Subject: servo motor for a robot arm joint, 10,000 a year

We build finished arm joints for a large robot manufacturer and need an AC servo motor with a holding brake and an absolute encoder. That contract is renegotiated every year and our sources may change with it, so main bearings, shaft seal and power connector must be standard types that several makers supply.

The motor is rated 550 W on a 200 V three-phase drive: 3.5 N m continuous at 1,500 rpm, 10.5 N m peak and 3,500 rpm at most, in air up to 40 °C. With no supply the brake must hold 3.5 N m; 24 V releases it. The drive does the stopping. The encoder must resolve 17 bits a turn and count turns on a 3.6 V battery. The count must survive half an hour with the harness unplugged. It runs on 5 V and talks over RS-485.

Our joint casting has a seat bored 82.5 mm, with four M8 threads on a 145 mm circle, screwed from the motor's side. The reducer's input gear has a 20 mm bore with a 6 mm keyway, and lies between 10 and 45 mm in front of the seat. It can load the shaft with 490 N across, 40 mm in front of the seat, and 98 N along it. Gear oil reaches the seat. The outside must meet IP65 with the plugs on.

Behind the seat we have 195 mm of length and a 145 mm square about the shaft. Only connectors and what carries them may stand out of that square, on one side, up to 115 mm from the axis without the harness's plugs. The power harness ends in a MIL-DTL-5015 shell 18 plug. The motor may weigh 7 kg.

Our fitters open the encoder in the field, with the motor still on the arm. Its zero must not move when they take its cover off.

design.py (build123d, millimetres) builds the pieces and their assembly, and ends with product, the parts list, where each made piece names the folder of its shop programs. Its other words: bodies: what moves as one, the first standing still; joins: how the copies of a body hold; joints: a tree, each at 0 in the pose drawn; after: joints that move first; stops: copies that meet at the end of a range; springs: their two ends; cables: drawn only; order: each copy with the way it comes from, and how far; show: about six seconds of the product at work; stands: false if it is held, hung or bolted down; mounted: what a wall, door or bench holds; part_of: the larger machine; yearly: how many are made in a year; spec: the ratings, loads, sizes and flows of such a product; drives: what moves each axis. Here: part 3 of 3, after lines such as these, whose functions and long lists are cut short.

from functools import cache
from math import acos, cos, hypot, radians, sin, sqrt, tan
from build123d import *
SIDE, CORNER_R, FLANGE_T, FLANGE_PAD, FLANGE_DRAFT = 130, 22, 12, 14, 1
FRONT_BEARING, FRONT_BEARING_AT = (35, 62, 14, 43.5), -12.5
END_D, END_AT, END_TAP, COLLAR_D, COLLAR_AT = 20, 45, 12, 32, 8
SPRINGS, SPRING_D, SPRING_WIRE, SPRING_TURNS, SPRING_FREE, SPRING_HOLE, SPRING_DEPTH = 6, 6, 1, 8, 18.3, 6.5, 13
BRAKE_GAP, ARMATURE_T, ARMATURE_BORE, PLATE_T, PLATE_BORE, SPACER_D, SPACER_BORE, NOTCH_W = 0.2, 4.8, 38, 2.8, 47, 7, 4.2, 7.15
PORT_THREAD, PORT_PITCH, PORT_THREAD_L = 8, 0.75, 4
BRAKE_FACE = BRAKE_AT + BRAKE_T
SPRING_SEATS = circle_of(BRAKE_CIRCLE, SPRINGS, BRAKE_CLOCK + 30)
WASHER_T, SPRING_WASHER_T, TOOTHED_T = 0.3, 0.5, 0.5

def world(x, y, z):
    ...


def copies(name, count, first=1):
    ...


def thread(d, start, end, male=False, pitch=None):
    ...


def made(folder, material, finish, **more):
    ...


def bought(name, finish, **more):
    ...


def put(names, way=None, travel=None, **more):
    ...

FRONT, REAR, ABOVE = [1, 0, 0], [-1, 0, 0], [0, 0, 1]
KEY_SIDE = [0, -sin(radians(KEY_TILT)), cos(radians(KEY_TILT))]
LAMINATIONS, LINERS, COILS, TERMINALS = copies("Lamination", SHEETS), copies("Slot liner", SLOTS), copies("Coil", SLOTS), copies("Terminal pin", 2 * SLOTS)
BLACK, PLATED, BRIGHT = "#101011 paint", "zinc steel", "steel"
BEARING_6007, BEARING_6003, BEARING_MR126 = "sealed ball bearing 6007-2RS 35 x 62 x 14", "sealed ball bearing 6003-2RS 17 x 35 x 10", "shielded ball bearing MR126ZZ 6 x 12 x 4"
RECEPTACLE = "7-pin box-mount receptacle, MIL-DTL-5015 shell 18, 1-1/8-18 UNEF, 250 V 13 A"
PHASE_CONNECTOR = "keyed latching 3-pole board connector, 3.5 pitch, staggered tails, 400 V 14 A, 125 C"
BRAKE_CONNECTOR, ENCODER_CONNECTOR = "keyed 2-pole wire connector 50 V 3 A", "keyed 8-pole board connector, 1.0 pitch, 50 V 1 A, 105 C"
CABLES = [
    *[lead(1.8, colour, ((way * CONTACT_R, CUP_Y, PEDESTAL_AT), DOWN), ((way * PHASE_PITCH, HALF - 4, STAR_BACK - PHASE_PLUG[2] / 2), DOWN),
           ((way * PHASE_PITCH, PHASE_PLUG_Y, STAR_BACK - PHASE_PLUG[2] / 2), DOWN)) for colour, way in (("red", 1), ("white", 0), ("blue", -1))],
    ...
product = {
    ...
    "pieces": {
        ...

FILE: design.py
        "Flange": made("flange", "aluminium A380", BLACK, inside="aluminium"),  # its mounting face and pilot are masked and stay bright
        "Seal housing": made("seal_housing", "aluminium A380", "aluminium"),
        "Retainer": made("retainer", "mild steel S235", PLATED),
        "Rating plate": made("rating_plate", "PET", "white plastic"),
        "Lamination": made("lamination", "electrical steel M270-35A", BRIGHT),
        "Insulator": made("insulator", "PBT-GF30 V0", "#e6e0cc plastic"),
        "Star board": made("star_board", "FR4", "green plastic"),
        "Shaft": made("shaft", "alloy steel 42CrMo4", BRIGHT),
        "Rotor core": made("rotor_core", "free-cutting steel 11SMnPb30", BRIGHT),
        "Brake hub": made("brake_hub", "sintered steel", "blackened steel"),
        "Rear bracket": made("rear_bracket", "aluminium A380", BLACK),
        "Brake body": made("brake_body", "mild steel S235", PLATED),
        "Brake spring": made("brake_spring", "spring steel", "blackened steel"),
        "Spacer": made("spacer", "stainless steel 303", "stainless steel"),
        "Coil washer": made("coil_washer", "PET", "white plastic"),
        "Armature": made("armature", "mild steel S235", "nickel"),
        "Brake disc": made("brake_disc", "stainless steel 430", "stainless steel"),
        "Lining": made("lining", "bakelite", "#5a4632 plastic"),  # a fibre-filled phenolic friction compound, 0.35 on steel and 0.25 at least
        "Brake plate": made("brake_plate", "mild steel S235", "nickel"),
        "Lead gasket": made("lead_gasket", "rubber NBR", "black rubber"),
        "Lead cover": made("lead_cover", "steel DC01", BLACK),
        "Pedestal gasket": made("pedestal_gasket", "rubber NBR", "black rubber"),
        "Pedestal": made("pedestal", "aluminium A380", BLACK),
        "Coupling hub": made("coupling_hub", "aluminium 6061-T6", "aluminium"),
        "Coupling slide": made("coupling_slide", "acetal (POM)", "white plastic", flexible=True),
        "Encoder base": made("encoder_base", "aluminium A380", BLACK),
        "Encoder shaft": made("encoder_shaft", "stainless steel 303", "stainless steel"),
        "Bearing spacer": made("bearing_spacer", "stainless steel 303", "stainless steel"),
        "Encoder board": made("encoder_board", "FR4", "green plastic"),
        "Encoder gasket": made("encoder_gasket", "rubber NBR", "black rubber"),
        "Encoder cover": made("encoder_cover", "aluminium A380", BLACK),
        "Dome": made("dome", "PBT-GF30", "black plastic"),
        "Coil": bought("enamelled copper wire 0.63 mm class H, 105 turns, 200 V 2.2 A", "copper", material="copper", grams=31),  # wound on the tooth; the stator is then dipped in varnish
        "Slot liner": bought("aramid slot paper 0.25 mm class H, cut and creased", "#e9e2c8 plastic", material="card"),
        "Terminal pin": bought("tinned brass terminal pin 1 x 9", "tin", material="brass C260"),
        "Magnet ring": bought("sintered NdFeB ring magnet N38SH, 10 skewed poles, 62.6 x 55.4 x 31.5", "nickel", grams=158),
        "Magnet band": bought("resin-impregnated glass banding tape 0.2 mm class H", "#c9b98a plastic", material="fabric", grams=2.3),
        "Brake coil": bought("enamelled copper wire 0.28 mm, 1120 turns, brake coil 24 V 10 W", "copper", material="copper", grams=114),
        "Potting": bought("epoxy potting resin", "#3a2a1a plastic", material="resin", grams=6),
        "Front bearing outer": bought(BEARING_6007, BRIGHT, grams=100),
        "Front bearing inner": bought(BEARING_6007, BRIGHT, grams=55),
        "Rear bearing outer": bought(BEARING_6003, BRIGHT, grams=27),
        "Rear bearing inner": bought(BEARING_6003, BRIGHT, grams=12),
        "Encoder bearing outer": bought(BEARING_MR126, BRIGHT, grams=1.1),
        "Encoder bearing inner": bought(BEARING_MR126, BRIGHT, grams=0.6),
        "Wave spring": bought("wave spring washer 29 x 34.5 x 0.4, 3 high free, 60 N", "blackened steel", material="spring steel", flexible=True),
        "Encoder wave washer": bought("wave spring washer 9.8 x 11.8 x 0.15, 1.8 high free, 8 N", "stainless steel", material="stainless spring steel 301", flexible=True),
        "Shaft seal": bought("double-lip shaft seal DIN 3760 AS 32 x 45 x 7 FKM", "#2a1c18 rubber", material="rubber FKM", grams=9),
        "Frame O-ring": bought("ORING 115.5x1.5", "black rubber", material="rubber NBR"),
        "Nose O-ring": bought("ORING 51.5x1.5", "black rubber", material="rubber FKM"),
        "Encoder O-ring": bought("ORING 38.5x1.5", "black rubber", material="rubber NBR"),
        "Dome O-ring": bought("ORING 7.5x1.5", "black rubber", material="rubber NBR"),
        "Brake screw O-ring": bought("ORING 5x1", "black rubber", material="rubber FKM"),
        "Front circlip": bought("circlip DIN 471 35 x 1.5", "blackened steel", material="spring steel", flexible=True),
        "Hub circlip": bought("circlip DIN 471 20 x 1.2", "blackened steel", material="spring steel", flexible=True),
        "Key": bought("parallel key DIN 6885 B 6 x 6 x 28", BRIGHT, material="steel C45"),
        "Hub key": bought("parallel key DIN 6885 A 6 x 6 x 10", BRIGHT, material="steel C45"),
        "Power receptacle": bought(RECEPTACLE, "#1b1d1c paint", grams=20),
        "Power contact": bought(RECEPTACLE, "silver", grams=0.9),
        "Receptacle gasket": bought("flange gasket of the power receptacle", "black rubber", material="rubber CR"),
        "Earth lug": bought("upright ring terminal M4, 0.75 mm2", "tin", material="copper"),
        "Phase socket": bought(PHASE_CONNECTOR, "black plastic", grams=1),
        "Phase plug": bought(PHASE_CONNECTOR, "black plastic", grams=0.8),
        "Lead clip": bought("push-in wire clip 3 mm", "white plastic", material="PA6"),
        "Brake socket": bought(BRAKE_CONNECTOR, "white plastic", material="PA6", grams=0.5),
        "Brake plug": bought(BRAKE_CONNECTOR, "white plastic", material="PA6", grams=0.3),
        "Encoder socket": bought(ENCODER_CONNECTOR, "#e8dcc0 plastic", grams=0.2),
        "Encoder plug": bought(ENCODER_CONNECTOR, "white plastic", grams=0.1),
        "Encoder receptacle": bought("10-pin miniature round receptacle M8 x 0.75 with seal, 30 V 1 A", "black plastic", grams=3,
                                     threads=[thread(PORT_THREAD, (0, 0, 0), (0, 0, -PORT_THREAD_L), True, PORT_PITCH)]),
        "Code disc": bought("chrome-on-glass absolute code disc 27 x 8 x 1, 17 bit", "clear", material="glass"),

        "Counter magnet": bought("NdFeB disc magnet N35SH 4 x 2, magnetised across its diameter, 150 C", "nickel", grams=0.2),
        "LED": bought("point-source encoder LED 850 nm 50 mA, TO-46 with collimating lens, 1 deg", "nickel", grams=0.3),
        "Wire bush": bought("rubber wire bush for a 3 mm hole", "black rubber", material="rubber EPDM"),
        "Lead sleeve": bought("varnished glass-fibre sleeving 14 mm, class F, cut to 8.5", "#d8b45a plastic", material="fabric", grams=0.3),
        "Backup capacitor": bought("supercapacitor 1 F 3 V, 85 C, 6.3 x 12", "#1d3f8c plastic", grams=0.7),
        "Front screw": bought("ISO4762 M6x20", PLATED),
        "Rear screw": bought("ISO4762 M8x45", "blackened steel"),
        "Nose screw": bought("ISO4762 M3x12", PLATED),
        "Retainer screw": bought("ISO10642 M3x10", "blackened steel"),
        "Brake screw": bought("ISO4762 M4x20", "blackened steel"),
        "Brake mount screw": bought("ISO4762 M4x12", "blackened steel"),
        "Pedestal screw": bought("ISO4762 M3x8", PLATED),
        "Earth screw": bought("pan head screw M4 x 8 with captive toothed washer", PLATED, material="cold-heading steel C10C", threads=[thread(4, (0, 0, 0), (0, 0, TOOTHED_T - 8), True)]),
        "Receptacle screw": bought("pan head screw M2.5 x 8 with captive toothed washer", PLATED, material="cold-heading steel C10C", threads=[thread(2.5, (0, 0, 0), (0, 0, TOOTHED_T - 8), True)]),
        "Base screw": bought("ISO4762 M3x10", "blackened steel"),
        "Encoder dowel": bought("ISO2338 3x8", BRIGHT),
        "Board screw": bought("ISO7045 M2x6", PLATED),
        "Lid screw": bought("pan head screw M2 x 6 with captive spring and plain washer", PLATED, material="cold-heading steel C10C",
                            threads=[thread(2, (0, 0, 0), (0, 0, WASHER_T + SPRING_WASHER_T - 6), True)]),
        "Cover screw": bought("ISO10642 M2.5x14", "blackened steel"),
        "Hub screw": bought("ISO10642 M2.5x6", "blackened steel"),
    },
    "bodies": {
        "housing": ["Frame-1"],
        # the brake disc floats along its hub, and the coupling slide across its tongues, by some tenths
        "rotor": ["Shaft-1", "Key-1", "Rotor core-1", "Magnet ring-1", "Magnet band-1", "Front bearing inner-1", "Front circlip-1", "Hub key-1", "Brake hub-1", "Hub circlip-1", "Rear bearing inner-1",
                  "Brake disc-1", "Lining-1", *copies("Coupling hub", 2), *copies("Hub screw", 2), "Coupling slide-1",
                  *copies("Encoder bearing inner", 2), "Bearing spacer-1", "Encoder shaft-1", "Code disc-1", "Counter magnet-1"],
        "armature": ["Armature-1"],
    },
    "joins": [  # every screw but the earth screw also goes in with thread locker, the M8 at 12 N m
        *[[a, b, "glue"] for a, b in zip(LAMINATIONS, LAMINATIONS[1:])],  # self-bonding varnish
        *[[name, "Frame-1", "press"] for name in LAMINATIONS],  # the frame is shrunk on
        *[[name, cap, "tie"] for name in COILS for cap in copies("Insulator", 2)],
        *[[name, other, how] for k, name in enumerate(TERMINALS) for other, how in (("Insulator-2", "glue"), (COILS[k // 2], "solder"), ("Star board-1", "solder"))],
        ["Shaft seal-1", "Seal housing-1", "press"],  # its rubber case is sold 0.2 over the bore
        ["Rating plate-1", "Frame-1", "glue"],
        *[[name, "Shaft-1", "press"] for name in ("Rotor core-1", "Front bearing inner-1", "Rear bearing inner-1", "Key-1", "Hub key-1")],
        *[[name, "Shaft-1", "snap"] for name in ("Front circlip-1", "Hub circlip-1")],
        *[["Magnet ring-1", name, "glue"] for name in ("Rotor core-1", "Magnet band-1")],
        ["Lining-1", "Brake disc-1", "overmould"],
        *[["Potting-1", name, "glue"] for name in ("Brake body-1", "Brake coil-1")],
        *[[name, "Brake body-1", "glue"] for name in ("Brake socket-1", "Lead clip-1", "Wire bush-2")],
        ["Lead sleeve-1", "Frame-1", "glue"],
        ["Encoder dowel-1", "Rear bracket-1", "press"],
        *[[name, "Encoder base-1", "glue"] for name in copies("Encoder bearing outer", 2)],  # sets while the wave washer holds the preload
        *[[name, "Encoder shaft-1", "glue"] for name in copies("Encoder bearing inner", 2)],
        *[[name, "Encoder shaft-1", "glue"] for name in ("Code disc-1", "Counter magnet-1")],
        *[[name, "Encoder base-1", "glue"] for name in ("LED-1", "Wire bush-1")],
        ["Phase socket-1", "Star board-1", "solder"],
        ["Encoder socket-1", "Encoder board-1", "solder"],
        ["Backup capacitor-1", "Encoder cover-1", "glue"],
    ],
    "joints": [
        {"name": "shaft", "type": "hinge", "on": "housing", "moves": "rotor", "at": world(0, 0, FRONT_BEARING_AT), "axis": FRONT, "after": {"brake": BRAKE_GAP}},
        # the springs hold the armature at 0; the brake coil pulls it to the other stop
        {"name": "brake", "type": "slide", "on": "housing", "moves": "armature", "at": world(0, 0, BRAKE_FACE), "axis": REAR, "range": [0, BRAKE_GAP]},
    ],
    "stops": [{"joint": "brake", "at": 0, "between": ["Armature-1", "Lining-1"]}, {"joint": "brake", "at": BRAKE_GAP, "between": ["Armature-1", "Brake body-1"]}],
    "drives": [
        {"joint": "shaft", "by": ["Coil-1", "Magnet ring-1"], "rated": 3.5, "peak": 10.5, "speed": 21000, "brake": True},  # all twelve coils drive it
    ],
    "springs": [{"copy": name, "from": ["housing", world(x, y, BRAKE_FACE - SPRING_DEPTH)], "to": ["armature", world(x, y, BRAKE_FACE + BRAKE_GAP)]}
                for name, (x, y) in zip(copies("Brake spring", SPRINGS), SPRING_SEATS)],
    "cables": CABLES,
    "order": [
        {"group": "star", "steps": [put("Star board-1"), put("Phase socket-1", REAR, 6)]},
        {"group": "stator", "steps": [
            put(LAMINATIONS[0]), *[put(name, FRONT, 2) for name in LAMINATIONS[1:]],
            put(LINERS, REAR, 40), put("Insulator-1", FRONT, 6), put("Insulator-2", REAR, 6), put(TERMINALS, REAR, 8), put(COILS, in_place="wound"), put("@star", REAR, 6)]},
        {"group": "nose", "steps": [put("Seal housing-1"), put("Nose O-ring-1", REAR, 6), put("Shaft seal-1", FRONT, 12)]},
        {"group": "rotor", "steps": [
            put("Shaft-1"), put("Rotor core-1", REAR, 105), put("Magnet ring-1", REAR, 105), put("Magnet band-1", in_place="wound"),
            put("Retainer-1", FRONT, 78), put(["Front bearing inner-1", "Front bearing outer-1"], FRONT, 75), put("Front circlip-1", FRONT, 60),
            put("Flange-1", FRONT, 75), put(copies("Retainer screw", 4), REAR, 60), put("Frame O-ring-1", REAR, 130), put("@nose", FRONT, 60), put(copies("Nose screw", 4), FRONT, 18),
            put("Hub key-1", KEY_SIDE, 8), put("Brake hub-1", REAR, 50), put("Hub circlip-1", REAR, 38),
            put(["Rear bearing inner-1", "Rear bearing outer-1"], REAR, 18), put("Coupling hub-1", REAR, 8), put("Hub screw-1", REAR, 10)]},
        {"group": "disc", "steps": [put("Brake disc-1"), put("Lining-1", FRONT, 8)]},
        {"group": "brake", "steps": [
            put("Brake body-1"), put("Wire bush-2", REAR, 5), put("Coil washer-1", FRONT, 20), put("Brake coil-1", FRONT, 20), put("Potting-1", in_place="poured"),
            put(["Brake socket-1", "Lead clip-1"], ABOVE, 5), put(copies("Brake spring", SPRINGS), FRONT, 15), put("Armature-1", FRONT, 8), put(copies("Spacer", 3), FRONT, 13), put("@disc", FRONT, 8),
            put("Brake plate-1", FRONT, 5), put(copies("Brake screw", 3), FRONT, 22)]},
        {"group": "bracket", "steps": [
            put("Rear bracket-1"), put("Encoder dowel-1", REAR, 9), put("Frame O-ring-2", FRONT, 6), put("Wave spring-1", FRONT, 45),
            put(copies("Brake screw O-ring", 3), FRONT, 38), put("@brake", FRONT, 38), put(copies("Brake mount screw", 3), REAR, 22)]},
        {"group": "board", "steps": [put("Encoder board-1"), put("Encoder socket-1", REAR, 4)]},
        {"group": "encoder", "steps": [
            put("Encoder base-1"), put("LED-1", FRONT, 20), put("Wire bush-1", FRONT, 13),
            put(["Encoder bearing inner-1", "Encoder bearing outer-1"], REAR, 15), put(["Bearing spacer-1", "Encoder wave washer-1"], REAR, 12),
            put(["Encoder bearing inner-2", "Encoder bearing outer-2"], REAR, 15), put("Encoder shaft-1", REAR, 20), put("Coupling hub-2", FRONT, 12), put("Hub screw-2", FRONT, 14),
            # the spindle turns in its bearings under a camera while the disc is nudged until its tracks run true within 2 um; then light cures its glue
            put("Code disc-1", REAR, 5), put("Counter magnet-1", REAR, 5), put("@board", REAR, 5), put(copies("Board screw", 3), REAR, 8), put("Encoder O-ring-1", FRONT, 6)]},
        {"group": "cover", "steps": [
            put("Encoder cover-1"), put("Encoder receptacle-1", ABOVE, 6), put("Backup capacitor-1", ABOVE, 5), put("Dome O-ring-1", ABOVE, 12), put("Dome-1", ABOVE, 12),
            put(copies("Lid screw", 4, 5), ABOVE, 20)]},
        put("Frame-1"), put("@stator", REAR, 72), put("Lead sleeve-1", ABOVE, 10), put("@rotor", FRONT, 130), put(copies("Front screw", 4), FRONT, 30),
        # both plugs go down the slot while the frame is still open behind
        put("Pedestal gasket-1", ABOVE, 3), put("Pedestal-1", ABOVE, 5), put(copies("Pedestal screw", 2), ABOVE, 26), put("Earth lug-1", ABOVE, 22), put("Earth screw-1", ABOVE, 28),
        put("Receptacle gasket-1", ABOVE, 3), put("Phase plug-1", ABOVE, 42), put(["Power receptacle-1", *copies("Power contact", 7)], ABOVE, 12), put(copies("Receptacle screw", 4), ABOVE, 24),
        # 24 V on the brake's socket frees the disc, and the shaft is turned until the square hub enters it
        put("@bracket", REAR, 58), put(copies("Rear screw", 4), REAR, 50),
        put("Brake plug-1", ABOVE, 22), put("Lead gasket-1", ABOVE, 3), put("Lead cover-1", ABOVE, 3), put(copies("Lid screw", 4), ABOVE, 8),
        # the encoder enters by its spigot, then its tongue, and last its dowel
        put("Coupling slide-1", REAR, 12), put("@encoder", REAR, 8), put(copies("Base screw", 2), REAR, 12),
        put("Encoder plug-1", ABOVE, 6), put("Encoder gasket-1", REAR, 22), put("@cover", REAR, 22), put(copies("Cover screw", 4), REAR, 35),
        put("Rating plate-1", ABOVE, 3), put("Key-1", KEY_SIDE, 8),
    ],
    "show": [
        {"move": {"brake": BRAKE_GAP}, "seconds": 0.5},
        {"move": {"shaft": 720}, "seconds": 2.5},
        {"move": {"shaft": 270}, "seconds": 1.5},
        {"move": {"shaft": 360}, "seconds": 1},
        {"move": {"brake": 0}, "seconds": 0.5},
    ],
    "spec": {
        "grams": 6300,
        "size": [219, SIDE, 166],
        "volts": 200,
        "watts": 550,
        "ip": 65,
        "mates": [["Flange-1", "PCD 145"]],
        "loads": [{"joint": "shaft", "newton_metres": 10.5}, {"on": "Shaft-1", "newtons": 490, "way": [0, 0, -1], "at": world(0, 0, END_AT - 5)},
                  {"on": "Shaft-1", "newtons": 98, "way": REAR, "at": world(0, 0, END_AT)}],
    },
}
